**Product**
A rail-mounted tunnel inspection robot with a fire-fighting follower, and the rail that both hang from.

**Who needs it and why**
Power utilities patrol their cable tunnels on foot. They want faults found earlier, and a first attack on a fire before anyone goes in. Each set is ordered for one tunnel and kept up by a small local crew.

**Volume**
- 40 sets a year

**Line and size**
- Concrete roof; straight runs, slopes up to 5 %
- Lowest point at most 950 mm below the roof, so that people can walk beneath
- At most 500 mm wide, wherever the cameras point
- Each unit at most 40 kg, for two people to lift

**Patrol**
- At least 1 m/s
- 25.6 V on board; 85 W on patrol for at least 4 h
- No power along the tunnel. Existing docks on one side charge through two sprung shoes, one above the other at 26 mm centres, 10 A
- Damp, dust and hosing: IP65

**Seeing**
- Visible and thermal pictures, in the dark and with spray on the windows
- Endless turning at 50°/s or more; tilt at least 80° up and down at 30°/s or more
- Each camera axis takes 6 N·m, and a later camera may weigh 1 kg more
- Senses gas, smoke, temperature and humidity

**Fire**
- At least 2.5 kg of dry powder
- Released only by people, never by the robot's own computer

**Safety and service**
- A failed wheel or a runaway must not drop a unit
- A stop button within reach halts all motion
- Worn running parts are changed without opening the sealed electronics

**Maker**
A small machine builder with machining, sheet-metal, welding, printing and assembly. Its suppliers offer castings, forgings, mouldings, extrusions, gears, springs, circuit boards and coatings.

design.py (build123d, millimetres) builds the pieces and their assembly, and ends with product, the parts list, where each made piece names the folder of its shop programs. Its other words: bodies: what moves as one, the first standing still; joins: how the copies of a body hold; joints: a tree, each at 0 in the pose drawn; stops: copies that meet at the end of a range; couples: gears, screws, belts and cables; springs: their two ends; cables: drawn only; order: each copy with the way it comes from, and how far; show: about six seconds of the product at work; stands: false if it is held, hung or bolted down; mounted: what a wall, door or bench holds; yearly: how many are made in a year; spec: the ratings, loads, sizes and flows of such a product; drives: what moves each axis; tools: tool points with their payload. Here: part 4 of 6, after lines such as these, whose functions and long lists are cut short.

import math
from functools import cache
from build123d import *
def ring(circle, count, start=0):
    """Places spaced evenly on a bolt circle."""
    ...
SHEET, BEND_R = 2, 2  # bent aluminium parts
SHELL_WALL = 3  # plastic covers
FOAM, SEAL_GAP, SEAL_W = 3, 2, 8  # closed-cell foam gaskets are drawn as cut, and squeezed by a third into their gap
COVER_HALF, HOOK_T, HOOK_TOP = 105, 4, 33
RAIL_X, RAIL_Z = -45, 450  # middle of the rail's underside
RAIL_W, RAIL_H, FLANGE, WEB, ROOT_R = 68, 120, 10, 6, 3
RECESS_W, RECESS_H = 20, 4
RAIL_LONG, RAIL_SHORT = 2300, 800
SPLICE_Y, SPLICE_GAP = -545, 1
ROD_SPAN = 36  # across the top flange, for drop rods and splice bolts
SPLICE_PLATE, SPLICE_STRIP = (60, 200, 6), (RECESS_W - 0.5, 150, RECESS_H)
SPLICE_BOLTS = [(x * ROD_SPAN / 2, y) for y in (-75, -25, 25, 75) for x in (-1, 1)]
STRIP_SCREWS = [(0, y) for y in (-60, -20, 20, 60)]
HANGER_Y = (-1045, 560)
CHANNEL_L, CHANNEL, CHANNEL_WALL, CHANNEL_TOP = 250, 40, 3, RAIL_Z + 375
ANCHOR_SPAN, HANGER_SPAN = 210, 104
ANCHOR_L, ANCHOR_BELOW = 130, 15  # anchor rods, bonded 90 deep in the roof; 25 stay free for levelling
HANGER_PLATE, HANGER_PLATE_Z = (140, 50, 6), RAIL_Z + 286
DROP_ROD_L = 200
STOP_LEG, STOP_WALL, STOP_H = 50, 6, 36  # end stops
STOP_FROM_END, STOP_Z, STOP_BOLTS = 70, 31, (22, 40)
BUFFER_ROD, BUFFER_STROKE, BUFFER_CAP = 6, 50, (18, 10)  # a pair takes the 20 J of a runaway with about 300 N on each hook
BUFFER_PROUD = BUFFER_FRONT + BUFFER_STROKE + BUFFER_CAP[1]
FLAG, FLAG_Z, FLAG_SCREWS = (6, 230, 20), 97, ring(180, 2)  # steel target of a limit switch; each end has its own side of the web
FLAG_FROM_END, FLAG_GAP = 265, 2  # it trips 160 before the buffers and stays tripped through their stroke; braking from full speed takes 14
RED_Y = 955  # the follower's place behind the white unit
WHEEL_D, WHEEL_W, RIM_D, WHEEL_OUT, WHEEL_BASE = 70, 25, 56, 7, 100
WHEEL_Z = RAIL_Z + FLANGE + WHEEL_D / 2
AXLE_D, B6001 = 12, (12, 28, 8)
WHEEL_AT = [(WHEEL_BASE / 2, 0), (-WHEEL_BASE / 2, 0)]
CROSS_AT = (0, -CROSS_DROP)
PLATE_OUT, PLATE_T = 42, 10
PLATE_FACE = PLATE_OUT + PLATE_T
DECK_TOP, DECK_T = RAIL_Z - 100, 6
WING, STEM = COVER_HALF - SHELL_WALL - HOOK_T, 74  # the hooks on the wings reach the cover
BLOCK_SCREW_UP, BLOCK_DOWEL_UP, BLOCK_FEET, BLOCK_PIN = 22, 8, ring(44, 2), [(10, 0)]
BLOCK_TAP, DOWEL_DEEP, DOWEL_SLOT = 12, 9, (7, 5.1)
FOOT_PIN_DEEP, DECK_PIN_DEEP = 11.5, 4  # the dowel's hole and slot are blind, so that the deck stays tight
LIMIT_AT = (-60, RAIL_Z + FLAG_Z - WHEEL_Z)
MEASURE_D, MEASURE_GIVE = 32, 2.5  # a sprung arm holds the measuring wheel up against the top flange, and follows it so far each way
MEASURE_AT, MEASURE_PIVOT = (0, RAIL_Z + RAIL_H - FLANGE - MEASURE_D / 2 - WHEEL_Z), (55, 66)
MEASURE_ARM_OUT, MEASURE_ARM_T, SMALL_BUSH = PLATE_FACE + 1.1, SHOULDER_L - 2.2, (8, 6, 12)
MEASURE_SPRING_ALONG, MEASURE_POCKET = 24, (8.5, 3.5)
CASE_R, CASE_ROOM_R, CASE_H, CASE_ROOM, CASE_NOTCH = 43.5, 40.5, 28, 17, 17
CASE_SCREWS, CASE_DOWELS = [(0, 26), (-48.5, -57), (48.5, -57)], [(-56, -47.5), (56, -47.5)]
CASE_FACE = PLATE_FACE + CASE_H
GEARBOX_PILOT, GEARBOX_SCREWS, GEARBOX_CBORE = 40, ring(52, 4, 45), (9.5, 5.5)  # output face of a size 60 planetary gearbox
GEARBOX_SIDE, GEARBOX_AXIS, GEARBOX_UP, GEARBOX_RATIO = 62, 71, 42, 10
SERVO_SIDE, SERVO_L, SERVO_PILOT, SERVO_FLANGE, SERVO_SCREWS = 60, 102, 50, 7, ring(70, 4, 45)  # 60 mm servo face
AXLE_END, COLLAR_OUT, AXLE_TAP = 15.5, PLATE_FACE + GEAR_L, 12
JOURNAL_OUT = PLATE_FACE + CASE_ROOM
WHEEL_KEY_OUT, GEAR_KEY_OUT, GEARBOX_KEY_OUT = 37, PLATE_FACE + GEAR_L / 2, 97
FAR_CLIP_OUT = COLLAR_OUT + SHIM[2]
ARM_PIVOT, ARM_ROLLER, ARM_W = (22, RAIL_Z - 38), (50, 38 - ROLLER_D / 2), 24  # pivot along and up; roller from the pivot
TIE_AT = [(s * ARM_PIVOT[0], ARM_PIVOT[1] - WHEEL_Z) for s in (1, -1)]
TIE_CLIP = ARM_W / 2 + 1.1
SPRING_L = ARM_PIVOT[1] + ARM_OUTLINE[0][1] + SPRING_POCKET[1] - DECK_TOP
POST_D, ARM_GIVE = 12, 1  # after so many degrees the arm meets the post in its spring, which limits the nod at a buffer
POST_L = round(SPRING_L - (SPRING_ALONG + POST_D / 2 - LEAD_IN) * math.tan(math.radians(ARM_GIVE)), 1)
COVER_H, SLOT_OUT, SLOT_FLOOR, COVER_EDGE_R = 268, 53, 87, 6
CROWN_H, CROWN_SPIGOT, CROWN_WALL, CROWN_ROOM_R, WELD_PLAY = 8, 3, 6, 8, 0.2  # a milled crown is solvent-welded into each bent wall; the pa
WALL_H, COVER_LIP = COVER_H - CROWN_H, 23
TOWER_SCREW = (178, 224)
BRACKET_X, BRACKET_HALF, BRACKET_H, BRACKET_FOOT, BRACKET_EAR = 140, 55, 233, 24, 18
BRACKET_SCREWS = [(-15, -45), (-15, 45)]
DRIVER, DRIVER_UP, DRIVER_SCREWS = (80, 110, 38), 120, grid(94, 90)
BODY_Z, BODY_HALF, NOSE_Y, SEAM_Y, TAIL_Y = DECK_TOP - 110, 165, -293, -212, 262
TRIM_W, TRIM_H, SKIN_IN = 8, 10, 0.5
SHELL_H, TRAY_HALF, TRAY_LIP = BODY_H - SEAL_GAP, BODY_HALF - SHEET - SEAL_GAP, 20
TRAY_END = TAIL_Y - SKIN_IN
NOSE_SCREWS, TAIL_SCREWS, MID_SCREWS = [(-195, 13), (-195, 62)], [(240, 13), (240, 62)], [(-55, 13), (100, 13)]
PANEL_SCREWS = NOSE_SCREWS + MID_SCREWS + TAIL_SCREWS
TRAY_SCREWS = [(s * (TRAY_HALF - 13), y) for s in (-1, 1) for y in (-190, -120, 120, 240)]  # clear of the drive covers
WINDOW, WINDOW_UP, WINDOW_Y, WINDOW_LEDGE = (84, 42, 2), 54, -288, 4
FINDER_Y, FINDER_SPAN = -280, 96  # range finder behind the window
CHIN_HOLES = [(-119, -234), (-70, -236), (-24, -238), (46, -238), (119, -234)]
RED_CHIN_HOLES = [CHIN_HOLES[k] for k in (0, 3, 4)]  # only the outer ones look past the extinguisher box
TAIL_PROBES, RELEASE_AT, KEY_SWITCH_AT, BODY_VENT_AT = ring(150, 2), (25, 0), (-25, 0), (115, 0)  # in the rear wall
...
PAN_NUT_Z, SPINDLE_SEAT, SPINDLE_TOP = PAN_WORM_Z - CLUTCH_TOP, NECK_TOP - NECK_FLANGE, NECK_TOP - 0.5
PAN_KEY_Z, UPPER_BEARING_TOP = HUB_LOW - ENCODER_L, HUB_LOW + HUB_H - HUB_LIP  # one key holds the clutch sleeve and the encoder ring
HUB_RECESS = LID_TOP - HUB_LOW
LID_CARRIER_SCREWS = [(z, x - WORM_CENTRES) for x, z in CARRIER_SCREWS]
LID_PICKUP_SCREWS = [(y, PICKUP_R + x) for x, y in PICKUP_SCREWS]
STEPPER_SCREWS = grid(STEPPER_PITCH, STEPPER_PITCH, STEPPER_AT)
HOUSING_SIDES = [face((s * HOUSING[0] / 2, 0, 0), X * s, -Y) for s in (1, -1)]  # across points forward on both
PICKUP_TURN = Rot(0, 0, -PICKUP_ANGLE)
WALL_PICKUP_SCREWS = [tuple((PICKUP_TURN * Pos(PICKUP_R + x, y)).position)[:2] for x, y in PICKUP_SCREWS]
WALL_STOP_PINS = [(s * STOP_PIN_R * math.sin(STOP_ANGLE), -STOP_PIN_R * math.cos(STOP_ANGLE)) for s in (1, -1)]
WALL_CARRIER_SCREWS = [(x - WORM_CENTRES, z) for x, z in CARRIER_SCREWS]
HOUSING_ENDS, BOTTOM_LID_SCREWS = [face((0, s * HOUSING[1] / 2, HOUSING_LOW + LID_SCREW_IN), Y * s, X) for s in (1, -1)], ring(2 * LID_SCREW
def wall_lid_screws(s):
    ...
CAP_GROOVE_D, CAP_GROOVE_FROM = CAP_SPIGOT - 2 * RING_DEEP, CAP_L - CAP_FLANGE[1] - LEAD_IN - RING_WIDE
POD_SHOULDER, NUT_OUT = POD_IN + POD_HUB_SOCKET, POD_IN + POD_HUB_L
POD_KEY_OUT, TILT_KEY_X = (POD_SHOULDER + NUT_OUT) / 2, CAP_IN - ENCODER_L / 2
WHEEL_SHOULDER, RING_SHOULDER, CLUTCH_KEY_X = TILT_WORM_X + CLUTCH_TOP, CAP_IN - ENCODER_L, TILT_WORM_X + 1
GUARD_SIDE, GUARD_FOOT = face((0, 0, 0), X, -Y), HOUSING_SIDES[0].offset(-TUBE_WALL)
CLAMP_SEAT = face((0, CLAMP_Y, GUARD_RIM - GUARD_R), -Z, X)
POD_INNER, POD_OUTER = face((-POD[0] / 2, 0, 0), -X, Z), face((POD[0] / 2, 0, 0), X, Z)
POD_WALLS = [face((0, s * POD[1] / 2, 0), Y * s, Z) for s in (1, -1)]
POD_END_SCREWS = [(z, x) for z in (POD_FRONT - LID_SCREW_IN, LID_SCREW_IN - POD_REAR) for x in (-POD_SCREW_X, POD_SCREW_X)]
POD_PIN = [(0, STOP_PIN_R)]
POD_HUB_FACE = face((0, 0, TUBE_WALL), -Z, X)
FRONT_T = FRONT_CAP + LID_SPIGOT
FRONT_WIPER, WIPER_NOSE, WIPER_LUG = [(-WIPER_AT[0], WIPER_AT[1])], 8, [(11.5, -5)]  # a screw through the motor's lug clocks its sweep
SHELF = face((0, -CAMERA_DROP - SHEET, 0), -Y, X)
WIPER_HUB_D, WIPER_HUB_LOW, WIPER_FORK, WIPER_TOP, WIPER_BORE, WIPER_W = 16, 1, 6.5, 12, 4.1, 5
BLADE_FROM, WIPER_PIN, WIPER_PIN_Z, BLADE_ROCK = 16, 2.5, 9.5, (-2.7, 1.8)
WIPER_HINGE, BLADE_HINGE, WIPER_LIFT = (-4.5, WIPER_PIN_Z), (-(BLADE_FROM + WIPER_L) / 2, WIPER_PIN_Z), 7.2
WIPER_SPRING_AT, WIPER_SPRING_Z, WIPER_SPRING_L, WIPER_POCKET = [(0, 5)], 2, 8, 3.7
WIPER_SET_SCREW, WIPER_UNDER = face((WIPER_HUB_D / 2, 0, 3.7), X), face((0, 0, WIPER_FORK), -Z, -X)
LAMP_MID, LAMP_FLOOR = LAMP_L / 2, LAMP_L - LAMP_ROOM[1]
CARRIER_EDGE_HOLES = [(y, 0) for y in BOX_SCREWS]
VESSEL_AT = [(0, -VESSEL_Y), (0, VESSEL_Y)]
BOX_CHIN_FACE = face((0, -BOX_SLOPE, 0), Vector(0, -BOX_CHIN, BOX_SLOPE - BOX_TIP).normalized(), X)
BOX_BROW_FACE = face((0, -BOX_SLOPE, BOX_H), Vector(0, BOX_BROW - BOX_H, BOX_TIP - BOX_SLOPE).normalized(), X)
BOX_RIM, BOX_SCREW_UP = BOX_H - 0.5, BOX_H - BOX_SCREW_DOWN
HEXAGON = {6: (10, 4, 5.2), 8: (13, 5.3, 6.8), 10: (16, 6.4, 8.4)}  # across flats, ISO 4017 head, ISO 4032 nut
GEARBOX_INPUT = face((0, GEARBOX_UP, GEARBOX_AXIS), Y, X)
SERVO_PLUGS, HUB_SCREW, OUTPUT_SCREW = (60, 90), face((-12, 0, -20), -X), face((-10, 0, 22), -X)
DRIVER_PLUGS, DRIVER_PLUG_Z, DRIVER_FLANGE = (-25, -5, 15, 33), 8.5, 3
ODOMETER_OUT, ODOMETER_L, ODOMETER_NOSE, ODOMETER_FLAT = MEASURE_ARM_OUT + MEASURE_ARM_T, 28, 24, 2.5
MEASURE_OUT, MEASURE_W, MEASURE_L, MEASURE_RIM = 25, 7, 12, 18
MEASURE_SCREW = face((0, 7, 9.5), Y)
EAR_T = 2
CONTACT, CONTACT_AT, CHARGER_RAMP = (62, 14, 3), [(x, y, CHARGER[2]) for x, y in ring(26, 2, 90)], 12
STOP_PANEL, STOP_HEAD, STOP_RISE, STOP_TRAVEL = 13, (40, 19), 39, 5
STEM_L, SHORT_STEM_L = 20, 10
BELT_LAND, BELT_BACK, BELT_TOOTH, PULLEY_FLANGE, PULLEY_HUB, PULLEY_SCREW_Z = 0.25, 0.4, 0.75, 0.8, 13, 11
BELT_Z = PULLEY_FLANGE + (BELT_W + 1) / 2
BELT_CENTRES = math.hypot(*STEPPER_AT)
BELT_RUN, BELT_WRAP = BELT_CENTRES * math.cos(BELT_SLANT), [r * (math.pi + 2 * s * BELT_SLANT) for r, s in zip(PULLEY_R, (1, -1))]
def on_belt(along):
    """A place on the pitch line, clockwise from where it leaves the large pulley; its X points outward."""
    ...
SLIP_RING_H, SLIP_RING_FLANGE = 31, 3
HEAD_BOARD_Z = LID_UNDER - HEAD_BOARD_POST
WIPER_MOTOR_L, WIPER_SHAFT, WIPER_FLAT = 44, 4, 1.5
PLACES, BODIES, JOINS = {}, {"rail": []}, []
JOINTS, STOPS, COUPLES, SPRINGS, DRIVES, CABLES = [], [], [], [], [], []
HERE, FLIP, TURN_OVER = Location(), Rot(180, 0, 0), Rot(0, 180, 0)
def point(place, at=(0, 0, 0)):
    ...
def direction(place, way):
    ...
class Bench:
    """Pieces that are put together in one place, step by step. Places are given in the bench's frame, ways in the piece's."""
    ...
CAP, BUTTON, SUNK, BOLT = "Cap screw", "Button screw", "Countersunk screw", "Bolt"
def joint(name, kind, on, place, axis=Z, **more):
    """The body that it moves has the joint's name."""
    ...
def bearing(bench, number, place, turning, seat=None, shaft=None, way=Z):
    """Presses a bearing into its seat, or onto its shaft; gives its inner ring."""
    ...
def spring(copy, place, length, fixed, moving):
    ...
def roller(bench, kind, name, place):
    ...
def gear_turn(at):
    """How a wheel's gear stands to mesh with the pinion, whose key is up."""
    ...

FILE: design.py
def side_frame(unit, name, frame):
    """A side plate with its wheels, rollers, hooks and limit switch."""
    side, on_plate, cross = Bench(unit, frame), Pos(0, 0, PLATE_OUT), f"{unit} cross shaft"
    side.plate = side.put("Side plate", on_plate)
    side.wheels, side.tyres, side.gears, side.hooks = [], [], [], []
    side.cross_ring = bearing(side, 6001, Pos(*CROSS_AT, PLATE_FACE - B6001[2]), cross, side.plate)
    for k, at in enumerate(WHEEL_AT):
        place = Pos(*at) * Rot(0, 0, gear_turn(at))
        wheel = joint(f"{unit} {name} wheel {k + 1}", "hinge", unit, frame * place)
        inner = bearing(side, 6001, place * Pos(0, 0, PLATE_FACE - B6001[2]), wheel, side.plate)
        axle = Bench(wheel, frame * place)
        shaft = axle.put("Wheel shaft")
        axle.put("Key 4x10", key_plane(AXLE_D, GEAR_KEY_OUT).location)
        side.gears.append(axle.put("Gear", Pos(0, 0, PLATE_FACE), -Z, 60))
        side.add(axle, Z, 45)
        bearing(side, 6001, place * Pos(0, 0, JOURNAL_OUT), wheel, shaft=shaft)
        JOINS.append([inner, shaft, "press"])
        side.put("Key 4x10", place * key_plane(AXLE_D, WHEEL_KEY_OUT).location, travel=6, body=wheel)
        rim = Bench(wheel, frame * place * Pos(0, 0, WHEEL_OUT))
        side.tyres.append(rim.put("Tyre", way="poured", overmould=rim.put("Wheel hub")))
        side.add(rim, -Z, 35)
        floor = place * Pos(0, 0, WHEEL_OUT + HUB_FLOOR) * FLIP
        side.put("Wheel washer", floor, body=wheel)
        side.put(f"{BUTTON} M5x12", floor * Pos(0, 0, 1), body=wheel)
        side.wheels.append(wheel)
    for edge in ("low", "high"):
        kind = "Load roller" if (name, edge) in (("near", "low"), ("far", "high")) else "Roller"
        for k, at in enumerate(ROLLER_HOLES):
            roller(side, kind, f"{unit} {name} {edge} roller {k + 1}", on_plate * PLATE_EDGE[edge].location * Pos(*at))
    for s, end in zip((1, -1), WING_ENDS):
        side.hooks.append(side.put("Hook", face((s * (WING + HOOK_T / 2), 0, 0), -X, Z).location, Z * -s))
        side.screws(BUTTON, 4, 10, end.offset(HOOK_T), WING_HOLES, on_plate)
    side.each("Dowel 4x16", level(PLATE_OUT + 1), CASE_DOWELS, press=side.plate)
    side.put("Limit switch", Pos(*LIMIT_AT), travel=50)
    side.put("Lock nut M12", Pos(*LIMIT_AT, PLATE_FACE), travel=25)
    return side


def pressure_arm(unit, name, frame):
    """A tie rod with its sprung arm, whose rollers press under the rail."""
    rod = Bench(unit, frame * Pos(*TIE_AT[0]))
    rod.put("Tie rod")
    arm = Bench(joint(f"{unit} {name} arm", "hinge", unit, rod.frame, range=[-ARM_GIVE, 0]), rod.frame)
    rod.lever = arm.put("Pressure arm")
    for k, turn in enumerate((HERE, FLIP)):
        arm.put("Bush", turn * Pos(0, 0, ARM_W / 2), press=rod.lever)
        tyre = roller(arm, "Pressure roller", f"{unit} {name} arm roller {k + 1}", Pos(*ARM_ROLLER) * turn * Pos(0, 0, ARM_W / 2))
    rod.add(arm, Z, 70)
    for turn in (HERE, FLIP):
        rod.put("Circlip 10", turn * Pos(0, 0, TIE_CLIP), travel=35)
    STOPS.append({"joint": arm.body, "at": 0, "between": [tyre, "Rail-1"]})
    rod.arm = arm.body
    return rod


def foot_block(unit, frame):
    foot = Bench(unit, frame)
    bar = foot.put("Foot block")
    for side, points, deep in [(end, [(0, BLOCK_DOWEL_UP)], DOWEL_DEEP) for end in BLOCK_ENDS] + [(BLOCK_UNDER, BLOCK_PIN, FOOT_PIN_DEEP)]:
        foot.each("Dowel 5x14", side.offset(1 - deep), points, press=bar)
    return foot


def odometer(whole, far, turn):
    """The encoder and its wheel, on their sprung arm outside the far plate."""
    unit, pivot = whole.body, turn * Pos(*MEASURE_PIVOT, PLATE_FACE)
    swing = round(math.degrees(MEASURE_GIVE / math.dist(MEASURE_AT, MEASURE_PIVOT)), 2)
    arm = Bench(joint(f"{unit} measuring arm", "hinge", unit, whole.frame * pivot, range=[0, swing]), far.frame)
    lever = arm.put("Measuring arm", Pos(0, 0, MEASURE_ARM_OUT))
    for end in (Pos(*MEASURE_PIVOT, ODOMETER_OUT), Pos(*MEASURE_PIVOT, MEASURE_ARM_OUT) * FLIP):
        arm.put("Small bush", end, press=lever)
    seat = turn * face((MEASURE_SPRING_ALONG, CASE_R - MEASURE_POCKET[1], MEASURE_MIDDLE), Y).location
    spring(whole.put("Measuring spring", seat, travel=60), whole.frame * seat, MEASURE_SPRING_L, unit, arm.body)
    whole.add(arm, Y, 60)
    whole.put("Shoulder screw", pivot)
    on_arm, on_spindle = (turn * Pos(*MEASURE_AT, out) for out in (ODOMETER_OUT, MEASURE_OUT))
    wheel = joint(f"{unit} measuring wheel", "hinge", arm.body, whole.frame * on_arm)
    case, _ = whole.unit([("Odometer case", arm.body), ("Odometer shaft", wheel)], on_arm, travel=60)
    _, tyre = whole.unit([("Measuring hub", wheel), ("Measuring tyre", wheel)], on_spindle, [Z * -14, Y * 80])
    whole.put("Set screw M3x4", on_spindle * MEASURE_SCREW.offset(ODOMETER_FLAT + 4 - MEASURE_SCREW.origin.Y).location, travel=6, body=wheel)
    STOPS.extend({"joint": arm.body, "at": at, "between": pair} for at, pair in ((0, [tyre, "Rail-1"]), (swing, [case, far.plate])))


def carriage(unit, frame):
    frames = [frame * Pos(RAIL_X, 0, WHEEL_Z) * Rot(0, 0, turn) * Plane.YZ.location for turn in (0, 180)]
    near, far = side_frame(unit, "near", frames[0]), side_frame(unit, "far", frames[1])
    whole, turned_round = Bench(unit, frames[0]), frames[0].inverse() * frames[1]
    whole.add(near)
    keyed = Pos(*CROSS_AT) * Rot(0, 0, 90)
    cross = joint(f"{unit} cross shaft", "hinge", unit, whole.frame * keyed)
    JOINS.append([near.cross_ring, whole.put("Cross shaft", keyed, -Z, 110, cross), "press"])
    whole.arms = [pressure_arm(unit, name, at) for name, at in zip(("rear", "front"), frames)]
    for rod, way in zip(whole.arms, (-Z, Z)):
        whole.add(rod, way, 90)
    for at in BLOCK_AT:
        whole.add(foot_block(unit, frame * Pos(*at, DECK_TOP)), -X, 40)
    for side, turn, clip_out in ((near, HERE, COLLAR_OUT), (far, turned_round, FAR_CLIP_OUT)):
        if side is far:
            whole.add(far, Z, 70)
        whole.screws(SUNK, 5, 20, level(PLATE_FACE), TIE_AT, turn)
        whole.screws(CAP, 6, 20, level(PLATE_FACE), FOOT_HOLES, turn)
        whole.put("Key 4x10", turn * keyed * key_plane(AXLE_D, GEAR_KEY_OUT).location, travel=4, body=cross)
        pinion = whole.put("Gear", turn * keyed * Pos(0, 0, PLATE_FACE), travel=65, body=cross)
        if side is far:
            whole.put("Shim ring", turn * keyed * Pos(0, 0, COLLAR_OUT), travel=50, body=cross)
        whole.put("Circlip 12", turn * keyed * Pos(0, 0, clip_out), travel=50, body=cross)
        for wheel, gear in zip(side.wheels, side.gears):
            if wheel == near.wheels[0]:
                COUPLES.append({"follows": wheel, "drive": unit, "between": [near.tyres[0], "Rail-1"], "friction": True})
                COUPLES.append({"follows": cross, "drive": wheel, "ratio": -1, "between": [pinion, gear]})
            else:
                COUPLES.append({"follows": wheel, "drive": cross, "ratio": -1 if side is near else 1, "between": [gear, pinion]})
    whole.put("Key 4x20", keyed * key_plane(AXLE_D, GEARBOX_KEY_OUT).location, travel=6, body=cross)

    on_case = Pos(*CROSS_AT, CASE_FACE)
    on_gearbox = on_case * GEARBOX_INPUT.location
    motor = joint(f"{unit} motor", "hinge", unit, whole.frame * on_gearbox)
    driven, on_plate = Bench(unit, near.frame), Pos(0, 0, PLATE_FACE) * FLIP
    driven.put("Motor gear case", on_plate)
    _, output, hub = driven.unit([("Gearbox case", unit), ("Gearbox output", cross, Rot(0, 0, 90)), ("Gearbox input", motor, GEARBOX_INPUT.location)], on_case)
    driven.screws(CAP, 5, 16, face((*CROSS_AT, JOURNAL_OUT + GEARBOX_CBORE[1]), -Z, X), GEARBOX_SCREWS)
    COUPLES.append({"follows": motor, "drive": cross, "ratio": GEARBOX_RATIO, "between": [hub, output], "unit": True})
    whole.add(driven, Z, 65)
    whole.put("Idle gear case", turned_round * on_plate, -Z, 65)
    for turn in (HERE, turned_round):
        whole.screws(CAP, 5, 35, level(CASE_FACE), CASE_SCREWS, turn)

    whole.put("Set screw M4x4", on_case * Rot(0, 0, 90) * OUTPUT_SCREW.location, body=cross)
    servo = whole.unit([("Servo stator", unit), ("Servo rotor", motor)], on_gearbox, travel=35)
    whole.screws(CAP, 5, 16, level(SERVO_FLANGE), SERVO_SCREWS, on_gearbox)
    whole.put("Set screw M4x5", on_gearbox * HUB_SCREW.location, body=motor)
    DRIVES.append({"joint": unit, "by": servo, "rated": 150, "peak": 300 if unit == "white" else 250, "speed": 1100, "brake": True})  # the follower is light once its powder is spent
    odometer(whole, far, turned_round)
    whole.hooks = near.hooks
    return whole


# ---------------------------------------------------------------- body
UNDER_DECK = DECK_TOP - DECK_T
ABOVE, BELOW = level(DECK_TOP), face((0, 0, UNDER_DECK), -Z, -X)
FLOOR = face((0, 0, BODY_Z), -Z, -X)
ON_CONTROLLER = Pos(*CONTROLLER_AT, UNDER_DECK - CONTROLLER_POST) * TURN_OVER
ON_RACK, ON_BATTERY = Pos(0, BATTERY_AT[1], BODY_Z), Pos(0, 0, BODY_Z) * Pos(BATTERY_AT)


def on_tail(at):
    return Pos(0, TRAY_END, BODY_Z) * TAIL_FACE.location * Pos(*at)


def on_flank(s, out, thick):
    """The place of a sheet that lies so far outside the tray's side."""
    return Pos(s * (TRAY_HALF + out) - (thick if s < 0 else 0), 0, BODY_Z) * Plane.YZ.location


def flank(s, half, points):
    return face((s * half, 0, BODY_Z), X * s, Y * s), [(s * y, up) for y, up in points]


def hung(at, z=UNDER_DECK):
    """The place of something that hangs under the deck or the floor."""
    return Pos(*at, z) * TURN_OVER


def on_chin(at):
    return Pos(0, 0, BODY_Z) * on_slope(CHIN, *at).location


def panel_mount(bench, piece, place, m, wall, panel):
    bench.put(piece, place, travel=STEM_L + 5, glue=panel)
    bench.put(f"Lock nut M{m}", place * Pos(0, 0, -wall) * FLIP, travel=(STEM_L if m > 12 else SHORT_STEM_L) - wall + 1)


def stop_button(bench, place, panel):
    head = joint(f"{bench.body} stop button", "slide", bench.body, bench.frame * place, -Z, range=[0, STOP_TRAVEL])
    body, _ = bench.unit([("Stop button body", None), ("Stop button head", head)], place)
    JOINS.append([body, panel, "glue"])
    bench.put("Stop button nut", place * Pos(0, 0, -SHELL_WALL) * FLIP, travel=12)
    bench.put("Stop button contacts", place, -Z, 10)


WHITE_CHIN = ("Ultrasonic probe", "Stop button", "Power button", "Climate probe", "Ultrasonic probe")
RED_CHIN = ("Stop button", "Power button", "Flame sensor")
WHITE_FLOOR = {"Gas probe": GAS_AT, "Smoke sensor": SMOKE_AT, "Beacon": BEACON_AT, "Status lamp": STATUS_AT, "Antenna": ANTENNA_AT}


def chin_devices(white):
    return zip(WHITE_CHIN, CHIN_HOLES) if white else zip(RED_CHIN, RED_CHIN_HOLES)


def painted(piece, white):
    """The follower's covers are the same pieces in red."""
    return piece if white else "Red " + piece.lower()


def flank_nuts(bench, half, points, sheet):
    for s in (1, -1):
        bench.each("Clinch nut M3", face((s * half, 0, BODY_Z), X * -s, Y * -s), [(-s * y, up) for y, up in points], travel=5, press=sheet)


def panel_screws(bench, s, panel):
    bench.screws(BUTTON, 3, 10, *flank(s, BODY_HALF, NOSE_SCREWS + TAIL_SCREWS), glue=panel)
    bench.screws(BUTTON, 3, 8, *flank(s, BODY_HALF, MID_SCREWS), glue=panel)


def charging_panel(unit, frame, white):
    side, outside = Bench(unit, frame * on_flank(-1, SEAL_GAP, SHEET)), face((*CHARGER_AT, 0), -Z, X).location
    side.panel = side.put(painted("Charging panel", white))
    side.each("Clinch nut M4", level(SHEET), shifted(CHARGER_SCREWS, CHARGER_AT), travel=5, press=side.panel)
    charger, *_ = side.unit([("Charging block", None), *[("Charging contact", None, Pos(at)) for at in CONTACT_AT]], outside)
    JOINS.append([charger, side.panel, "glue"])
    side.screws(CAP, 4, 8, level(EAR_T), CHARGER_SCREWS, outside, glue=charger)
    return side


def shell(unit, frame, white):
    up = Pos(0, 0, BODY_Z)
    front = Bench(unit, frame)
    nose = front.put(painted("Nose", white), up)
    for s in (1, -1):
        front.each("Insert M3", face((s * TAIL_HALF, 0, BODY_Z), X * s, Y * s), [(s * y, z) for y, z in NOSE_SCREWS], press=nose)
    behind = face((0, FINDER_Y, BODY_Z + WINDOW_UP), Y, X)
    front.each("Insert M3", behind, ring(FINDER_SPAN, 2), press=nose)
    front.put("Nose window", face((0, WINDOW_Y, BODY_Z + WINDOW_UP), -Y, X).location, glue=nose)
    front.put("Range finder", behind.location, travel=100)
    front.screws(BUTTON, 3, 6, behind.offset(EAR_T), ring(FINDER_SPAN, 2))
    for piece, at in chin_devices(white):
        if piece == "Stop button":
            stop_button(front, on_chin(at), nose)
        else:
            panel_mount(front, piece, on_chin(at), 22, SHELL_WALL, nose)

    pan = Bench(unit, frame)
    tray = pan.put(painted("Tray", white), up)
    pan.each("Clinch nut M4", BELOW.offset(SEAL_GAP + SHEET), [(-x, y) for x, y in TRAY_SCREWS], press=tray)
    flank_nuts(pan, TAIL_HALF, MID_SCREWS, tray)
    for piece, at in WHITE_FLOOR.items():
        if white or piece == "Antenna":
            panel_mount(pan, piece, hung(at, BODY_Z), 12, SHEET, tray)
    if not white:
        for at in BOX_SOCKETS:
            panel_mount(pan, "Valve socket" if at in VALVE_SOCKETS else "Panel socket", hung(at, BODY_Z), 12, SHEET, tray)
    rear = Bench(unit, frame)
    wall = rear.put(painted("Rear wall", white), Pos(0, TRAY_END, BODY_Z))
    flank_nuts(rear, TAIL_HALF - SHEET, TAIL_SCREWS, wall)
    for at in TAIL_PROBES:
        panel_mount(rear, "Ultrasonic probe", on_tail(at), 22, SHEET, wall)
    panel_mount(rear, "Panel socket", on_tail(RELEASE_AT), 12, SHEET, wall)
    panel_mount(rear, "Body vent", on_tail(BODY_VENT_AT), 12, SHEET, wall)
    if not white:
        panel_mount(rear, "Key switch", on_tail(KEY_SWITCH_AT), 22, SHEET, wall)
    for end, piece, way in ((front, nose, -Y), (rear, wall, Y)):
        pan.add(end, way, 40)
        JOINS.append([piece, tray, "glue"])
    for s in (1, -1):
        pan.put("Side gasket", on_flank(s, 0, FOAM), Z * s, glue=tray)
        pan.each("Gasket stop M3", *flank(s, TRAY_HALF, PANEL_SCREWS), travel=5)
    return pan


def cased_unit(bench, piece, place, screws, **joins):
    bench.put(piece, place, travel=100, **joins)
    bench.screws(CAP, 4, 8, level(EAR_T), screws, place, glue=bench.chassis)

def robot(unit, frame, white):
    """Deck, carriage, electrics and shell, which both units share."""
    whole = Bench(unit, frame)
    whole.chassis = chassis = whole.put(painted("Deck", white), Pos(0, 0, UNDER_DECK))
    whole.trim = whole.put(painted("Trim", white), Pos(0, 0, DECK_TOP - TRIM_H), glue=chassis)
    whole.each("Pillar", level(BODY_Z + SHEET), PILLAR_AT, -Z)
    whole.screws(SUNK, 6, 20, ABOVE, PILLAR_AT, glue=chassis)
    whole.each("Cable gland", ABOVE, GLAND_AT, glue=chassis)
    cased_unit(whole, "Tag reader", Pos(*READER_AT, DECK_TOP), READER_SCREWS, glue=chassis)
    posts = whole.each("Spring post", ABOVE, SPRING_AT)
    whole.screws(SUNK, 6, 20, BELOW, [(-x, y) for x, y in SPRING_AT], glue=chassis)
    springs = whole.each("Pressure spring", ABOVE, SPRING_AT, travel=60)

    drive = carriage(unit, frame)
    whole.add(drive, Y, 70)
    whole.screws(CAP, 6, 16, BELOW, [(-x, y) for x, y in DECK_BLOCK_SCREWS], glue=chassis)
    whole.each("Shoulder screw", ABOVE.offset(POST_L), SPRING_AT, travel=200)
    whole.hooks = drive.hooks
    for coil, post, rod, at in zip(springs, posts, drive.arms, SPRING_AT):
        STOPS.append({"joint": rod.arm, "at": -ARM_GIVE, "between": [rod.lever, post]})
        spring(coil, frame * Pos(*at, DECK_TOP), SPRING_L, unit, rod.arm)

    cased_unit(whole, "Safety contactor", hung(CONTACTOR_AT), EAR_SCREWS)
    cased_unit(whole, "Radio", hung(RADIO_AT), EAR_SCREWS)
    if white:
        cased_unit(whole, "Computer", hung(COMPUTER_AT), COMPUTER_SCREWS)
    whole.each("Standoff M3x10", level(0), CONTROLLER_SCREWS, place=hung(CONTROLLER_AT), glue=chassis)
    whole.put("Controller board", ON_CONTROLLER)
    whole.screws(BUTTON, 3, 6, level(BOARD_T), CONTROLLER_SCREWS, ON_CONTROLLER)
    rack = Bench(unit, frame * ON_RACK)
    shelf = rack.put("Battery rack")
    rack.each("Clinch nut M4", face(RACK_TAB_FACE.offset(-SHEET).origin, -X, Y), RACK_TAB_SCREWS, travel=5, press=shelf)
    whole.add(rack, -Z, 110)
    whole.screws(CAP, 5, 8, BELOW.offset(SHEET), [(-x, y + BATTERY_AT[1]) for x, y in RACK_SCREWS], glue=chassis)

    whole.put("Deck gasket", Pos(0, 0, UNDER_DECK - FOAM), -Z, 110, glue=chassis)
    whole.each("Gasket stop M4", level(UNDER_DECK - SEAL_GAP), TRAY_SCREWS, -Z, 5)
    whole.add(shell(unit, frame, white), -Z, 110)
    whole.screws(SUNK, 4, 12, ABOVE, TRAY_SCREWS, glue=chassis)
    far = charging_panel(unit, frame, white)
    whole.add(far, [Y * -8, Z * -30])
    panel_screws(whole, -1, far.panel)
    whole.put("Battery", ON_BATTERY, X, 330)
    whole.screws(CAP, 4, 8, RACK_TAB_FACE.offset(EAR_T), RACK_TAB_SCREWS, ON_RACK)
    panel_screws(whole, 1, whole.put(painted("Side panel", white), on_flank(1, SEAL_GAP, SHEET), [Y * -8, Z * 30]))
    on_deck = Pos(BRACKET_X, 0, DECK_TOP)
    stand = Bench(unit, frame * on_deck)
    bracket = stand.put("Driver bracket")
    stand.each("Clinch nut M4", face((0, 0, DRIVER_UP), -X, Y), DRIVER_SCREWS, travel=5, press=bracket)
    for s in (1, -1):
        stand.each("Clinch nut M4", face((EAR_HOLE[0], s * (EAR_HALF - SHEET), EAR_HOLE[1]), Y * -s), [(0, 0)], travel=5, press=bracket)
    whole.add(stand, X, 60)
    whole.screws(CAP, 4, 8, level(SHEET), BRACKET_SCREWS, on_deck, glue=chassis)
    on_bracket = on_deck * BRACKET_BACK.location * Pos(0, DRIVER_UP)
    whole.put("Servo driver", on_bracket)
    whole.screws(BUTTON, 4, 8, level(DRIVER_FLANGE), DRIVER_SCREWS, on_bracket)
    for kind, turn, screws in (("Tower", 0, COVER_HOLES + [TOWER_SCREW]), ("Slim", 180, COVER_HOLES)):
        place = Pos(RAIL_X, 0, DECK_TOP) * Rot(0, 0, turn)
        cover = Bench(unit, frame * place)
        wall = cover.put(painted(f"{kind} cover", white))
        crown = cover.put(painted(f"{kind} crown", white), Pos(0, 0, WALL_H), glue=wall)
        cover.put(painted("Cover lip", white), face((SLOT_OUT, 0, WALL_H - CROWN_SPIGOT), X, Y).location, -Z, glue=crown)
        if kind == "Tower":
            cover.put(painted("Bulge floor", white), HERE, -Z, glue=wall)
        whole.add(cover, X, 240)
        for seat in cover_seats(screws):
            whole.screws(BUTTON, 4, 8, seat, [(0, 0)], place)
    return whole


# ---------------------------------------------------------------- head
HEAD = Pos(0, 0, TILT_Z)
TILTED = HEAD * Rot(TILT, 0, 0)
PAN_DRIVE = HEAD * face((0, -WORM_CENTRES, PAN_WORM_Z), -X, Y).location
TILT_DRIVE = HEAD * face((TILT_WORM_X, WORM_CENTRES, 0), Z, -Y).location
TILT_PICKUP = HEAD * HOUSING_SIDES[0].offset(-TUBE_WALL).location * PICKUP_TURN * Pos(PICKUP_R, 0) * FLIP
PAN_PICKUP = HEAD * Pos(0, PICKUP_R, LID_UNDER) * Rot(0, 0, 90) * FLIP


def pod_frame(s):
    return TILTED * face((s * POD_X, 0, 0), -Y, X).location


def capped(bench, piece, gasket, cap, place=HERE, way=Z):
    """Puts a lid with its gasket."""
    cover = Bench(bench.body, bench.frame * place)
    plug = cover.put(piece)
    cover.put(gasket, Pos(0, 0, cap - LID_GAP), travel=15, glue=plug)
    bench.add(cover, way)
    return plug


def worm_wheel(body, frame, keyed=HERE):
    """The wheel on its tolerance ring and sleeve."""
    clutch = Bench(body, frame)
    core = clutch.put("Clutch sleeve", keyed)
    waves = clutch.put("Tolerance ring", keyed * Pos(0, 0, -WORM_WHEEL_W / 2), -Z, 12, press=core)
    clutch.wheel = clutch.put("Worm wheel", HERE, Vector(direction(keyed, -Z)), 12, press=waves)
    return clutch


def worm_drive(axis, frame, torque_speed):
    """The cartridge of one axis."""
    drive = Bench("pan", frame)
    carrier = drive.put("Worm carrier")
    shaft = joint(f"{axis} worm", "hinge", "pan", frame)
    belt = Rot(0, 0, math.degrees(math.atan2(*STEPPER_AT[::-1])))
    grooves = [belt * Pos(*at) * Rot(on_belt(BELT_PITCH * k).orientation) for at, k in (((0, 0), 0), ((BELT_CENTRES, 0), math.ceil(BELT_RUN / BELT_PITCH)))]
    drive.worm = drive.put("Worm", grooves[0], travel=70, body=shaft)
    for side in (HERE, FLIP):
        bearing(drive, "F625", side * Pos(0, 0, CHEEK_IN), shaft, carrier, drive.worm)
        drive.put("E-clip", side * Pos(0, 0, E_CLIP_Z + 0.025) * Rot(0, 0, 180), -X, 8, body=shaft)
    rotor = joint(f"{axis} motor", "hinge", "pan", frame * Pos(*STEPPER_AT))
    on_cheek = Pos(*STEPPER_AT, CHEEK_IN)
    motor = drive.unit([("Stepper case", None), ("Stepper shaft", rotor, Rot(grooves[1].orientation))], on_cheek, -Z, 25)
    drive.screws(BUTTON, 3, 8, level(CHEEK_OUT), STEPPER_SCREWS)
    pulleys = []
    for teeth, body, at in zip(PULLEY_TEETH, (shaft, rotor), grooves):
        place = at * Pos(0, 0, PULLEY_Z)
        pulleys.append(drive.put(f"Pulley {teeth}", place, travel=16, body=body))
        drive.put("Set screw M3x4", place * face((SHAFT_FLAT + 4, 0, PULLEY_SCREW_Z), X).location, travel=5, body=body)
    loop = drive.put("Belt", belt * Pos(0, 0, PULLEY_Z + BELT_Z), "wound")
    COUPLES.append({"follows": rotor, "drive": shaft, "between": pulleys[::-1], "belt": loop})
    DRIVES.append({"joint": axis, "by": motor, **torque_speed, "brake": False})
    return drive


def o_ring(bore):
    return f"O-ring {bore}x{O_RING}"


def pan_axis():
    top, on_lid = Bench("pan", HEAD), Pos(0, 0, LID_TOP) * FLIP * Rot(0, 0, 180)
    under, outside = face((0, 0, LID_UNDER), -Z, X), level(LID_TOP)
    capped(top, "Top lid", "Housing gasket", LID_CAP, on_lid)
    top.put(o_ring(PAN_RING), Pos(0, 0, HUB_LOW + HUB_RECESS / 2), travel=6)
    barrel = Bench("pan", HEAD)
    hub = barrel.put("Pan hub", Pos(0, 0, HUB_LOW))
    rings = [bearing(barrel, 6005, Pos(0, 0, UPPER_BEARING_TOP - B6005[2]), "white", hub, way=-Z)]
    barrel.put("Outer spacer", Pos(0, 0, HUB_LOW + B6005[2]), -Z, 40)
    barrel.put("Inner spacer", Pos(0, 0, HUB_LOW + B6005[2]), -Z, 40, "white")
    rings.append(bearing(barrel, 6005, Pos(0, 0, HUB_LOW), "white", hub, way=-Z))
    spindle = barrel.put("Pan spindle", HERE, Z, 90, "white")
    JOINS.extend([inner, spindle, "press"] for inner in rings)
    top.add(barrel, Z, 50)
    top.screws(SUNK, 3, 12, under, HUB_SCREWS)
    top.put("Key 4x20", key_plane(HOLLOW_D, PAN_KEY_Z).location, travel=6, body="white")
    top.put("Encoder ring", Pos(0, 0, HUB_LOW - ENCODER_L), -Z, 50, "white")
    pair = worm_wheel("white", HEAD * Pos(0, 0, PAN_WORM_Z))
    top.add(pair, -Z)
    top.put("Clutch collar", Pos(0, 0, PAN_WORM_Z) * FLIP, body="white")
    top.put("Ring nut M20", Pos(0, 0, PAN_NUT_Z) * FLIP, body="white")
    drive = worm_drive("pan", PAN_DRIVE, {"rated": 3, "peak": 6, "speed": 60})
    top.add(drive, -X, 45)
    top.screws(CAP, 4, 16, outside.offset(-CARRIER_CBORE[1]), LID_CARRIER_SCREWS)
    top.put("Encoder pickup", HEAD.inverse() * PAN_PICKUP, X)
    top.screws(SUNK, 3, 20, outside, LID_PICKUP_SCREWS)
    COUPLES.append({"follows": "pan worm", "drive": "pan", "ratio": -WORM_TEETH, "between": [drive.worm, pair.wheel]})

    collar, on_neck = Bench("white", HEAD), Pos(0, 0, NECK_TOP) * TURN_OVER
    neck = collar.put("Neck", on_neck)
    collar.put("Pan seal", Pos(0, 0, NECK_TOP - NECK_H), -Z, press=neck)
    collar.put("Vent plug", on_neck * NECK_VENT.location)
    top.add(collar, Z, 50)
    top.body = "white"
    top.screws(SUNK, 4, 12, level(NECK_TOP), SPINDLE_SCREWS)
    _, rotor = top.unit([("Slip ring stator", None), ("Slip ring rotor", "pan")], Pos(0, 0, NECK_TOP), travel=125)
    top.screws(BUTTON, 3, 8, level(NECK_TOP + SLIP_RING_FLANGE), SLIP_RING_SCREWS)
    top.body = "pan"
    top.each("Standoff M3x40", under, [(x, -y) for x, y in HEAD_BOARD_SCREWS])
    card = Bench("pan", HEAD * Pos(0, 0, HEAD_BOARD_Z - BOARD_T))
    card.put("Head board")
    JOINS.append([card.put("Grommet", travel=8), rotor, "press"])
    top.add(card, -Z, 40)
    top.screws(BUTTON, 3, 6, face((0, 0, HEAD_BOARD_Z - BOARD_T), -Z, X), [(x, -y) for x, y in HEAD_BOARD_SCREWS])
    return top


ON_SHAFT = TILTED * face((0, 0, 0), X, Z).location


def tilt_axis():
    box = Bench("pan", HEAD)
    housing = box.put("Centre housing")
    right, left = HOUSING_SIDES
    box.each("Dowel 6x12", right.offset(-STOP_PIN_IN), WALL_STOP_PINS, press=housing)
    drive = worm_drive("tilt", TILT_DRIVE, {"rated": 3, "peak": 6, "speed": 40})
    box.add(drive, Z, 125)
    box.screws(BUTTON, 4, 10, left, WALL_CARRIER_SCREWS)
    pair = worm_wheel("tilt", HEAD * face((TILT_WORM_X, 0, 0), -X, Z).location, Rot(0, 0, -TILT) * FLIP)
    box.add(pair, [Y * -6, X * -70])
    COUPLES.append({"follows": "tilt worm", "drive": "tilt", "ratio": -WORM_TEETH, "between": [drive.worm, pair.wheel]})
    drum = Bench("pan", HEAD)
    guard = drum.put("Cable guard")
    for seat, points in ((GUARD_FOOT, GUARD_LEGS), (CLAMP_SEAT, [(0, 0)])):
        drum.each("Insert M3", seat, points, press=guard)
    box.add(drum, Z, 120)
    box.screws(SUNK, 3, 8, right, GUARD_LEGS)
    axle = Bench("tilt", ON_SHAFT)
    box.shaft = axle.put("Tilt shaft")
    for along in (TILT_KEY_X, CLUTCH_KEY_X):
        axle.put("Key 4x10", key_plane(HOLLOW_D, along).location)
    axle.put("Slot liner", face((0, 0, 0), X, Z).location, glue=box.shaft)
    axle.put("Encoder ring", Pos(0, 0, CAP_IN) * FLIP, -Z, 60)
    box.add(axle, Z, 110)
    box.put("Clutch collar", face((TILT_WORM_X, 0, 0), -X, Z).location, travel=45, body="tilt")
    for wall in HOUSING_SIDES:
        inside = wall.offset(CAP_IN - HOUSING[0] / 2)
        bearing(box, 6804, inside.location, "tilt", shaft=box.shaft)
        end = Bench("pan", HEAD * inside.location)
        cap = end.put("Bearing cap")
        end.put("Tilt seal", Pos(0, 0, CAP_L) * FLIP, -Z, press=cap)
        end.put(o_ring(CAP_RING), Pos(0, 0, CAP_GROOVE_FROM + RING_WIDE / 2), -Z, 15)
        box.add(end, Z, 40)
        box.screws(SUNK, 3, 8, inside.offset(CAP_L), CAP_SCREWS)
    on_wall = HEAD.inverse() * TILT_PICKUP
    box.each("Pickup spacer", level(0), PICKUP_SCREWS, travel=20, place=on_wall)
    box.put("Encoder pickup", on_wall * Pos(0, 0, PICKUP_SPACER), [X * 8, Z * 2, Vector(direction(on_wall.inverse(), Z * 90))])
    box.screws(SUNK, 3, 16, right, WALL_PICKUP_SCREWS)
    box.put("Cable clamp", CLAMP_SEAT.location)
    box.screws(BUTTON, 3, 6, CLAMP_SEAT.offset(CLAMP[2]), [(0, 0)])
    return box


def pod_shell(s):
    """The left pod has the right one's tube, turned half round."""
    pod = Bench("tilt", pod_frame(s) * Rot(0, 0, 90 - 90 * s))
    tube = pod.put("Pod tube")
    on_wall = face((-POD[0] / 2, 0, 0), X, Y * s).location
    boss = Bench("tilt", pod.frame * on_wall)
    boss.put("Pod hub")
    boss.put(o_ring(POD_RING), POD_HUB_FACE.offset(-O_RING / 2).location, travel=6)
    pod.add(boss, [Z * 5, Vector(0, s * 100, 0)])
    pod.put("O-ring", on_wall * Pos(0, 0, O_RING_IN), -Z, 6)
    pod.screws(SUNK, 3, 12, POD_INNER, POD_HUB_SCREWS)
    pod.each("Dowel 6x12", POD_INNER.offset(-STOP_PIN_IN), POD_PIN, press=tube)
    return pod


ON_FRONT = Pos(0, 0, POD_FRONT + FRONT_CAP) * TURN_OVER


def fit_wiper(front, name):
    on_plate, on_glass = Pos(*FRONT_WIPER[0], FRONT_T), Pos(*FRONT_WIPER[0]) * TURN_OVER * Rot(0, 0, WIPER_PARK)
    pin = lambda at, length: face((-length / 2, *at), X).location
    frame = front.frame * on_glass
    sweep = joint(name, "hinge", "tilt", frame, range=[-WIPER_SWEEP, 0])
    lift = joint(f"{name} arm", "hinge", sweep, frame * Pos(0, *WIPER_HINGE), -X, range=[0, WIPER_LIFT])
    rock = joint(f"{name} blade", "hinge", lift, frame * Pos(0, *BLADE_HINGE), X, range=list(BLADE_ROCK), after={lift: WIPER_LIFT})
    motor = front.unit([("Wiper motor", None), ("Wiper shaft", sweep, Rot(0, 0, -WIPER_PARK))], on_plate, travel=80)
    JOINS.append([motor[0], front.plate, "glue"])
    front.screws(BUTTON, 3, 8, level(EAR_T), WIPER_LUG, on_plate)
    DRIVES.append({"joint": sweep, "by": motor, "rated": 0.2, "peak": 0.4, "speed": 120, "brake": False})
    wiper, seat = Bench(sweep, frame), Pos(*WIPER_SPRING_AT[0], WIPER_SPRING_Z)
    hub = wiper.put("Wiper hub")
    spring(wiper.put("Wiper spring", seat, travel=15), frame * seat, WIPER_SPRING_L, sweep, lift)
    arm = wiper.put("Wiper arm", travel=15, body=lift)
    wiper.put("Dowel 2.5x12", pin(WIPER_HINGE, 12), travel=16, body=lift, press=arm)
    blade, yoke = wiper.unit([("Wiper blade", rock), ("Wiper yoke", rock)], HERE, -Z, 15)
    wiper.put("Dowel 2.5x8", pin(BLADE_HINGE, 8), travel=12, body=lift, press=arm)
    front.add(wiper, Z, 15)
    front.put("Set screw M3x6", on_glass * WIPER_SET_SCREW.offset(WIPER_FLAT + 6 - WIPER_HUB_D / 2).location, travel=8, body=sweep)
    STOPS.extend({"joint": lift, "at": at, "between": pair} for at, pair in ((0, [blade, front.plate]), (WIPER_LIFT, [arm, hub])))
    STOPS.extend({"joint": rock, "at": at, "between": pair} for at, pair in zip(BLADE_ROCK, ([blade, front.plate], [yoke, arm])))


def pod_front(s):
    """The left one is turned half round, so that its wiper parks on the outer side; the thermal camera turns its picture back."""
    front = Bench("tilt", pod_frame(s) * ON_FRONT * Rot(0, 0, 90 - 90 * s))
    front.plate = capped(front, "Camera front", "Pod gasket", FRONT_CAP)
    front.put("Camera window" if s > 0 else "Thermal window", HERE, -Z, glue=front.plate)
    front.put("Camera bracket", Pos(0, 0, FRONT_T))
    front.screws(BUTTON, 3, 8, level(FRONT_T + SHEET), CAMERA_SCREWS)
    front.put("Zoom camera" if s > 0 else "Thermal camera", Pos(0, 0, FRONT_T), travel=80)
    front.screws(BUTTON, 3, 6, SHELF, SHELF_SCREWS, Pos(0, 0, FRONT_T))
    fit_wiper(front, "wiper" if s > 0 else "thermal wiper")
    return front


ON_LAMP = Pos(LAMP_X - POD_X, 0, -LAMP_MID)


def lamp(s):
    light = Bench("tilt", pod_frame(s) * Rot(0, 0, 90 - 90 * s))
    body = light.put("Lamp body", ON_LAMP)
    on_floor = ON_LAMP * Pos(0, 0, LAMP_FLOOR)
    light.unit([("LED board", None), ("LED optics", None)], on_floor)
    light.screws(BUTTON, 3, 6, level(BOARD_T), LED_SCREWS, on_floor)
    light.put("Opal lens" if s > 0 else "Clear lens", ON_LAMP * Pos(0, 0, LAMP_L - LENS_T), glue=body)
    foot = Bench("tilt", light.frame * POD_OUTER.location)
    foot.put("Lamp foot")
    foot.put(o_ring(LAMP_RING), Pos(0, 0, FOOT_L - O_RING / 2), travel=6)
    light.add(foot, -Z)
    light.screws(CAP, 3, 30, face((0, 0, -FOOT_PILOT_H), -Z, X), FOOT_LAMP_SCREWS, POD_OUTER.location)
    return light


def fit_head(white):
    joint("pan", "hinge", "white", HEAD)
    joint("tilt", "hinge", "pan", HEAD, X, range=[-90 - TILT, 90 - TILT])
    core = tilt_axis()
    core.add(pan_axis(), Z, 80)
    capped(core, "Bottom lid", "Housing gasket", LID_CAP, Pos(0, 0, HOUSING_LOW - LID_CAP), -Z)
    for wall, s in zip(HOUSING_SIDES, (1, -1)):
        core.screws(SUNK, 3, 8, wall, wall_lid_screws(s))
    for wall in HOUSING_ENDS:
        core.screws(SUNK, 3, 8, wall, BOTTOM_LID_SCREWS)
    core.body = "white"
    core.put("Head gasket", Pos(0, 0, NECK_TOP), travel=45, glue="Neck-1")
    core.each("Gasket stop M6", level(NECK_TOP), PILLAR_AT, travel=5)
    white.add(core, -Z, 60)
    white.screws(CAP, 6, 25, FLOOR.offset(SEAL_GAP + NECK_FLANGE), PILLAR_AT, glue="Neck-1")
    white.body = "tilt"
    for s in (1, -1):
        white.put("Key 4x10", ON_SHAFT * key_plane(SHAFT_END_D, s * POD_KEY_OUT).location, travel=6)
        pod = pod_shell(s)
        white.add(pod, X, 30)
        white.put("Ring nut M15", pod.frame * face((NUT_OUT - POD_X, 0, 0), X).location, travel=100)
        white.add(pod_front(s), -Z, 100)
        capped(white, "Pod back", "Pod gasket", REAR_CAP, pod.frame * Pos(0, 0, -POD_REAR - REAR_CAP), -Z)
        for wall in POD_WALLS:
            white.screws(SUNK, 3, 8, wall, POD_END_SCREWS, pod.frame)
        white.put(o_ring(FOOT_RING), pod.frame * POD_OUTER.offset(-O_RING / 2).location, travel=6)
        white.add(lamp(s), X, 15)
        white.screws(BUTTON, 3, 6, POD_OUTER.offset(FOOT_T), FOOT_FLANGE_SCREWS, pod.frame)


# ---------------------------------------------------------------- extinguishers
def fit_box(red):
    under = BODY_Z - CARRIER_T
    carrier = red.put("Vessel carrier", Pos(0, 0, under), -Z)
    red.screws(SUNK, 6, 25, face((0, 0, under), -Z, X), PILLAR_AT, glue=carrier)
    for at in VESSEL_AT:
        red.unit([("Extinguisher vessel", None), ("Extinguisher valve", None)], Pos(*at, under), -Z)
    for turn in (0, 180):
        half = Bench("red", red.frame * Pos(0, 0, BOX_Z) * Rot(0, 0, turn))
        trough = half.put("Box half")
        end = half.put("Box end", HERE, weld=trough)
        half.put("Box brow", BOX_BROW_FACE.offset(-BOX_T).location, weld=end)
        panel_mount(half, "Spark sensor", on_slope(BOX_CHIN_FACE, *FLAME_AT).location, 12, BOX_T, trough)
        half.put("Heat sensor", on_slope(BOX_CHIN_FACE, *TWIN_AT).location, -Z, glue=trough)
        red.add(half, -Z, 240)
    red.put("Seam strap", Pos(0, 0, BOX_Z), -Z, 210)
    for s in (1, -1):
        wall = face((s * BOX_HALF, 0, BOX_Z + BOX_SCREW_UP), X * s, Y)
        red.screws(BUTTON, 4, 12, wall, CARRIER_EDGE_HOLES[::3])
        red.screws(BUTTON, 4, 12, wall.offset(BAND_T), CARRIER_EDGE_HOLES[1:3])


# ---------------------------------------------------------------- the line
RAIL_TOP = RAIL_Z + RAIL_H
ON_RAIL = [Pos(RAIL_X, SPLICE_Y, RAIL_Z) * Rot(0, 0, turn) for turn in (0, 180)]
NUT_H = HEXAGON[10][2]


def nuts(bench, m, z, points, under=False):
    return bench.each(f"Nut M{m}", face((0, 0, z), -Z if under else Z, X), points, travel=150 if m == 10 else 12)


def hanger(y):
    strut = Bench("rail", Pos(RAIL_X, y, 0))
    strut.put("Hanger channel", Pos(0, 0, CHANNEL_TOP) * FLIP)
    anchors = strut.each(f"Rod M10x{ANCHOR_L}", level(CHANNEL_TOP + ANCHOR_L - ANCHOR_BELOW), ring(ANCHOR_SPAN, 2))
    nuts(strut, 10, CHANNEL_TOP, ring(ANCHOR_SPAN, 2))
    nuts(strut, 10, CHANNEL_TOP - CHANNEL_WALL, ring(ANCHOR_SPAN, 2), True)
    strut.screws(BOLT, 10, 100, level(CHANNEL_TOP), ring(HANGER_SPAN, 2))
    strut.each("Hanger sleeve", level(HANGER_PLATE_Z + HANGER_PLATE[2]), ring(HANGER_SPAN, 2), -Z, 100)
    strut.put("Hanger plate", Pos(0, 0, HANGER_PLATE_Z), -Z)
    nuts(strut, 10, HANGER_PLATE_Z, ring(HANGER_SPAN, 2), True)
    return strut, anchors


def line():
    rails, middle, anchors = Bench("rail"), Pos(RAIL_X, SPLICE_Y, 0), []
    rails.put("Rail", ON_RAIL[0])
    rails.put("Short rail", ON_RAIL[1], Y)
    rails.put("Splice plate", middle * Pos(0, 0, RAIL_TOP))
    rails.screws(BOLT, 8, 16, level(RAIL_TOP + SPLICE_PLATE[2]), SPLICE_BOLTS, middle)
    rails.put("Splice strip", middle * Pos(0, 0, RAIL_Z + RECESS_H) * FLIP)
    rails.screws(SUNK, 4, 10, face((0, 0, RAIL_Z), -Z, X), STRIP_SCREWS, middle)
    for place, length in zip(ON_RAIL, (RAIL_LONG, RAIL_SHORT)):
        on_web = place * Pos(-WEB / 2, length - FLAG_FROM_END, FLAG_Z) * TURN_OVER
        rails.put("Limit flag", on_web, X)
        rails.screws(SUNK, 5, 12, FLAG_FACE, FLAG_SCREWS, on_web)
    for y in HANGER_Y:
        rods = shifted(ring(ROD_SPAN, 2), (RAIL_X, y))
        rails.each(f"Rod M10x{DROP_ROD_L}", level(RAIL_TOP - FLANGE + DROP_ROD_L), rods)
        rails.each("Nut M10", level(RAIL_TOP), rods, travel=DROP_ROD_L)
        rails.each("Nut M10", level(HANGER_PLATE_Z - NUT_H), rods, travel=40)
        strut, fixed = hanger(y)
        rails.add(strut, Z, 40)
        rails.each("Nut M10", level(HANGER_PLATE_Z + HANGER_PLATE[2]), rods, travel=22)
        anchors += fixed
    return rails, anchors

def end_stop(rails, name, place, length):
    """Gives the plunger on the side of the place's +X, and the other."""
    stop, plungers = place * Pos(0, length - STOP_FROM_END, STOP_Z), []
    angles = [stop * turn * Pos(WEB / 2, 0, 0) for turn in (HERE, TURN_OVER)]
    for angle in angles:
        rails.put("Stop angle", angle, X, 40)
    rails.screws(BOLT, 6, 25, STOP_BOLT_FACE.offset(WEB / 2), STOP_BOLT_HOLES, stop)
    rails.each("Nut M6", face((-WEB / 2 - STOP_WALL, 0, 0), -X, Y), STOP_BOLT_HOLES, travel=12, place=stop)
    for k, angle in enumerate(angles):
        seat = angle * STOP_BUFFER_FACE.location * Pos(*STOP_BUFFER_HOLE[0])
        stroke = joint(f"{name} buffer {k + 1}", "slide", "rail", seat, -Z, range=[0, BUFFER_STROKE])
        plungers.append(rails.unit([("Buffer body", None), ("Buffer plunger", stroke)], seat, -Z, BUFFER_PROUD + STOP_FROM_END + 5)[1])
        rails.put("Buffer nut", seat, travel=BUFFER_PROUD + 5)
    return plungers


RED = Pos(0, RED_Y, 0)
BUFFER_REACH = STOP_FROM_END + BUFFER_PROUD + WING + HOOK_T
FRONT_END, REAR_END = SPLICE_Y - RAIL_SHORT + BUFFER_REACH, SPLICE_Y + RAIL_LONG - BUFFER_REACH - RED_Y
UNIT_GAP = RED_Y + NOSE_Y - TAIL_Y - 2 * TRIM_W
joint("white", "slide", "rail", Pos(RAIL_X, 0, WHEEL_Z), Y, range=[FRONT_END, REAR_END + UNIT_GAP], after={"red": REAR_END})
joint("red", "slide", "rail", RED * Pos(RAIL_X, 0, WHEEL_Z), Y, range=[FRONT_END - UNIT_GAP, REAR_END], after={"white": FRONT_END})
LINE, ANCHORS = line()
WHITE_UNIT, RED_UNIT = robot("white", HERE, True), robot("red", RED, False)
fit_head(WHITE_UNIT)
fit_box(RED_UNIT)
LINE.add(WHITE_UNIT, -Y, RAIL_SHORT - SPLICE_Y + 2 * WING + 100)
LINE.add(RED_UNIT, Y, RAIL_LONG + SPLICE_Y - RED_Y + 2 * WING + 130)
REAR_BUFFERS, FRONT_BUFFERS = end_stop(LINE, "rear", ON_RAIL[0], RAIL_LONG), end_stop(LINE, "front", ON_RAIL[1], RAIL_SHORT)
STOPS += [{"joint": "white", "at": FRONT_END, "between": [WHITE_UNIT.hooks[1], FRONT_BUFFERS[1]]},
          {"joint": "red", "at": REAR_END, "between": [RED_UNIT.hooks[0], REAR_BUFFERS[0]]},
          {"joint": "white", "at": REAR_END + UNIT_GAP, "between": [WHITE_UNIT.trim, RED_UNIT.trim]},
          {"joint": "red", "at": FRONT_END - UNIT_GAP, "between": [RED_UNIT.trim, WHITE_UNIT.trim]}]


# ---------------------------------------------------------------- wiring
def socket(name, down_to):
    """The two corners by which a cable drops from its socket on the controller board."""
    x, y, z = point(ON_CONTROLLER, (*SOCKETS[name], BOARD_T))
    return (x, y, z), (x, y, down_to)


def plug(place, at, down_to):
    """The two corners by which a cable rises into a connector that looks down."""
    x, y, z = point(place, at)
    return (x, y, down_to), (x, y, z)
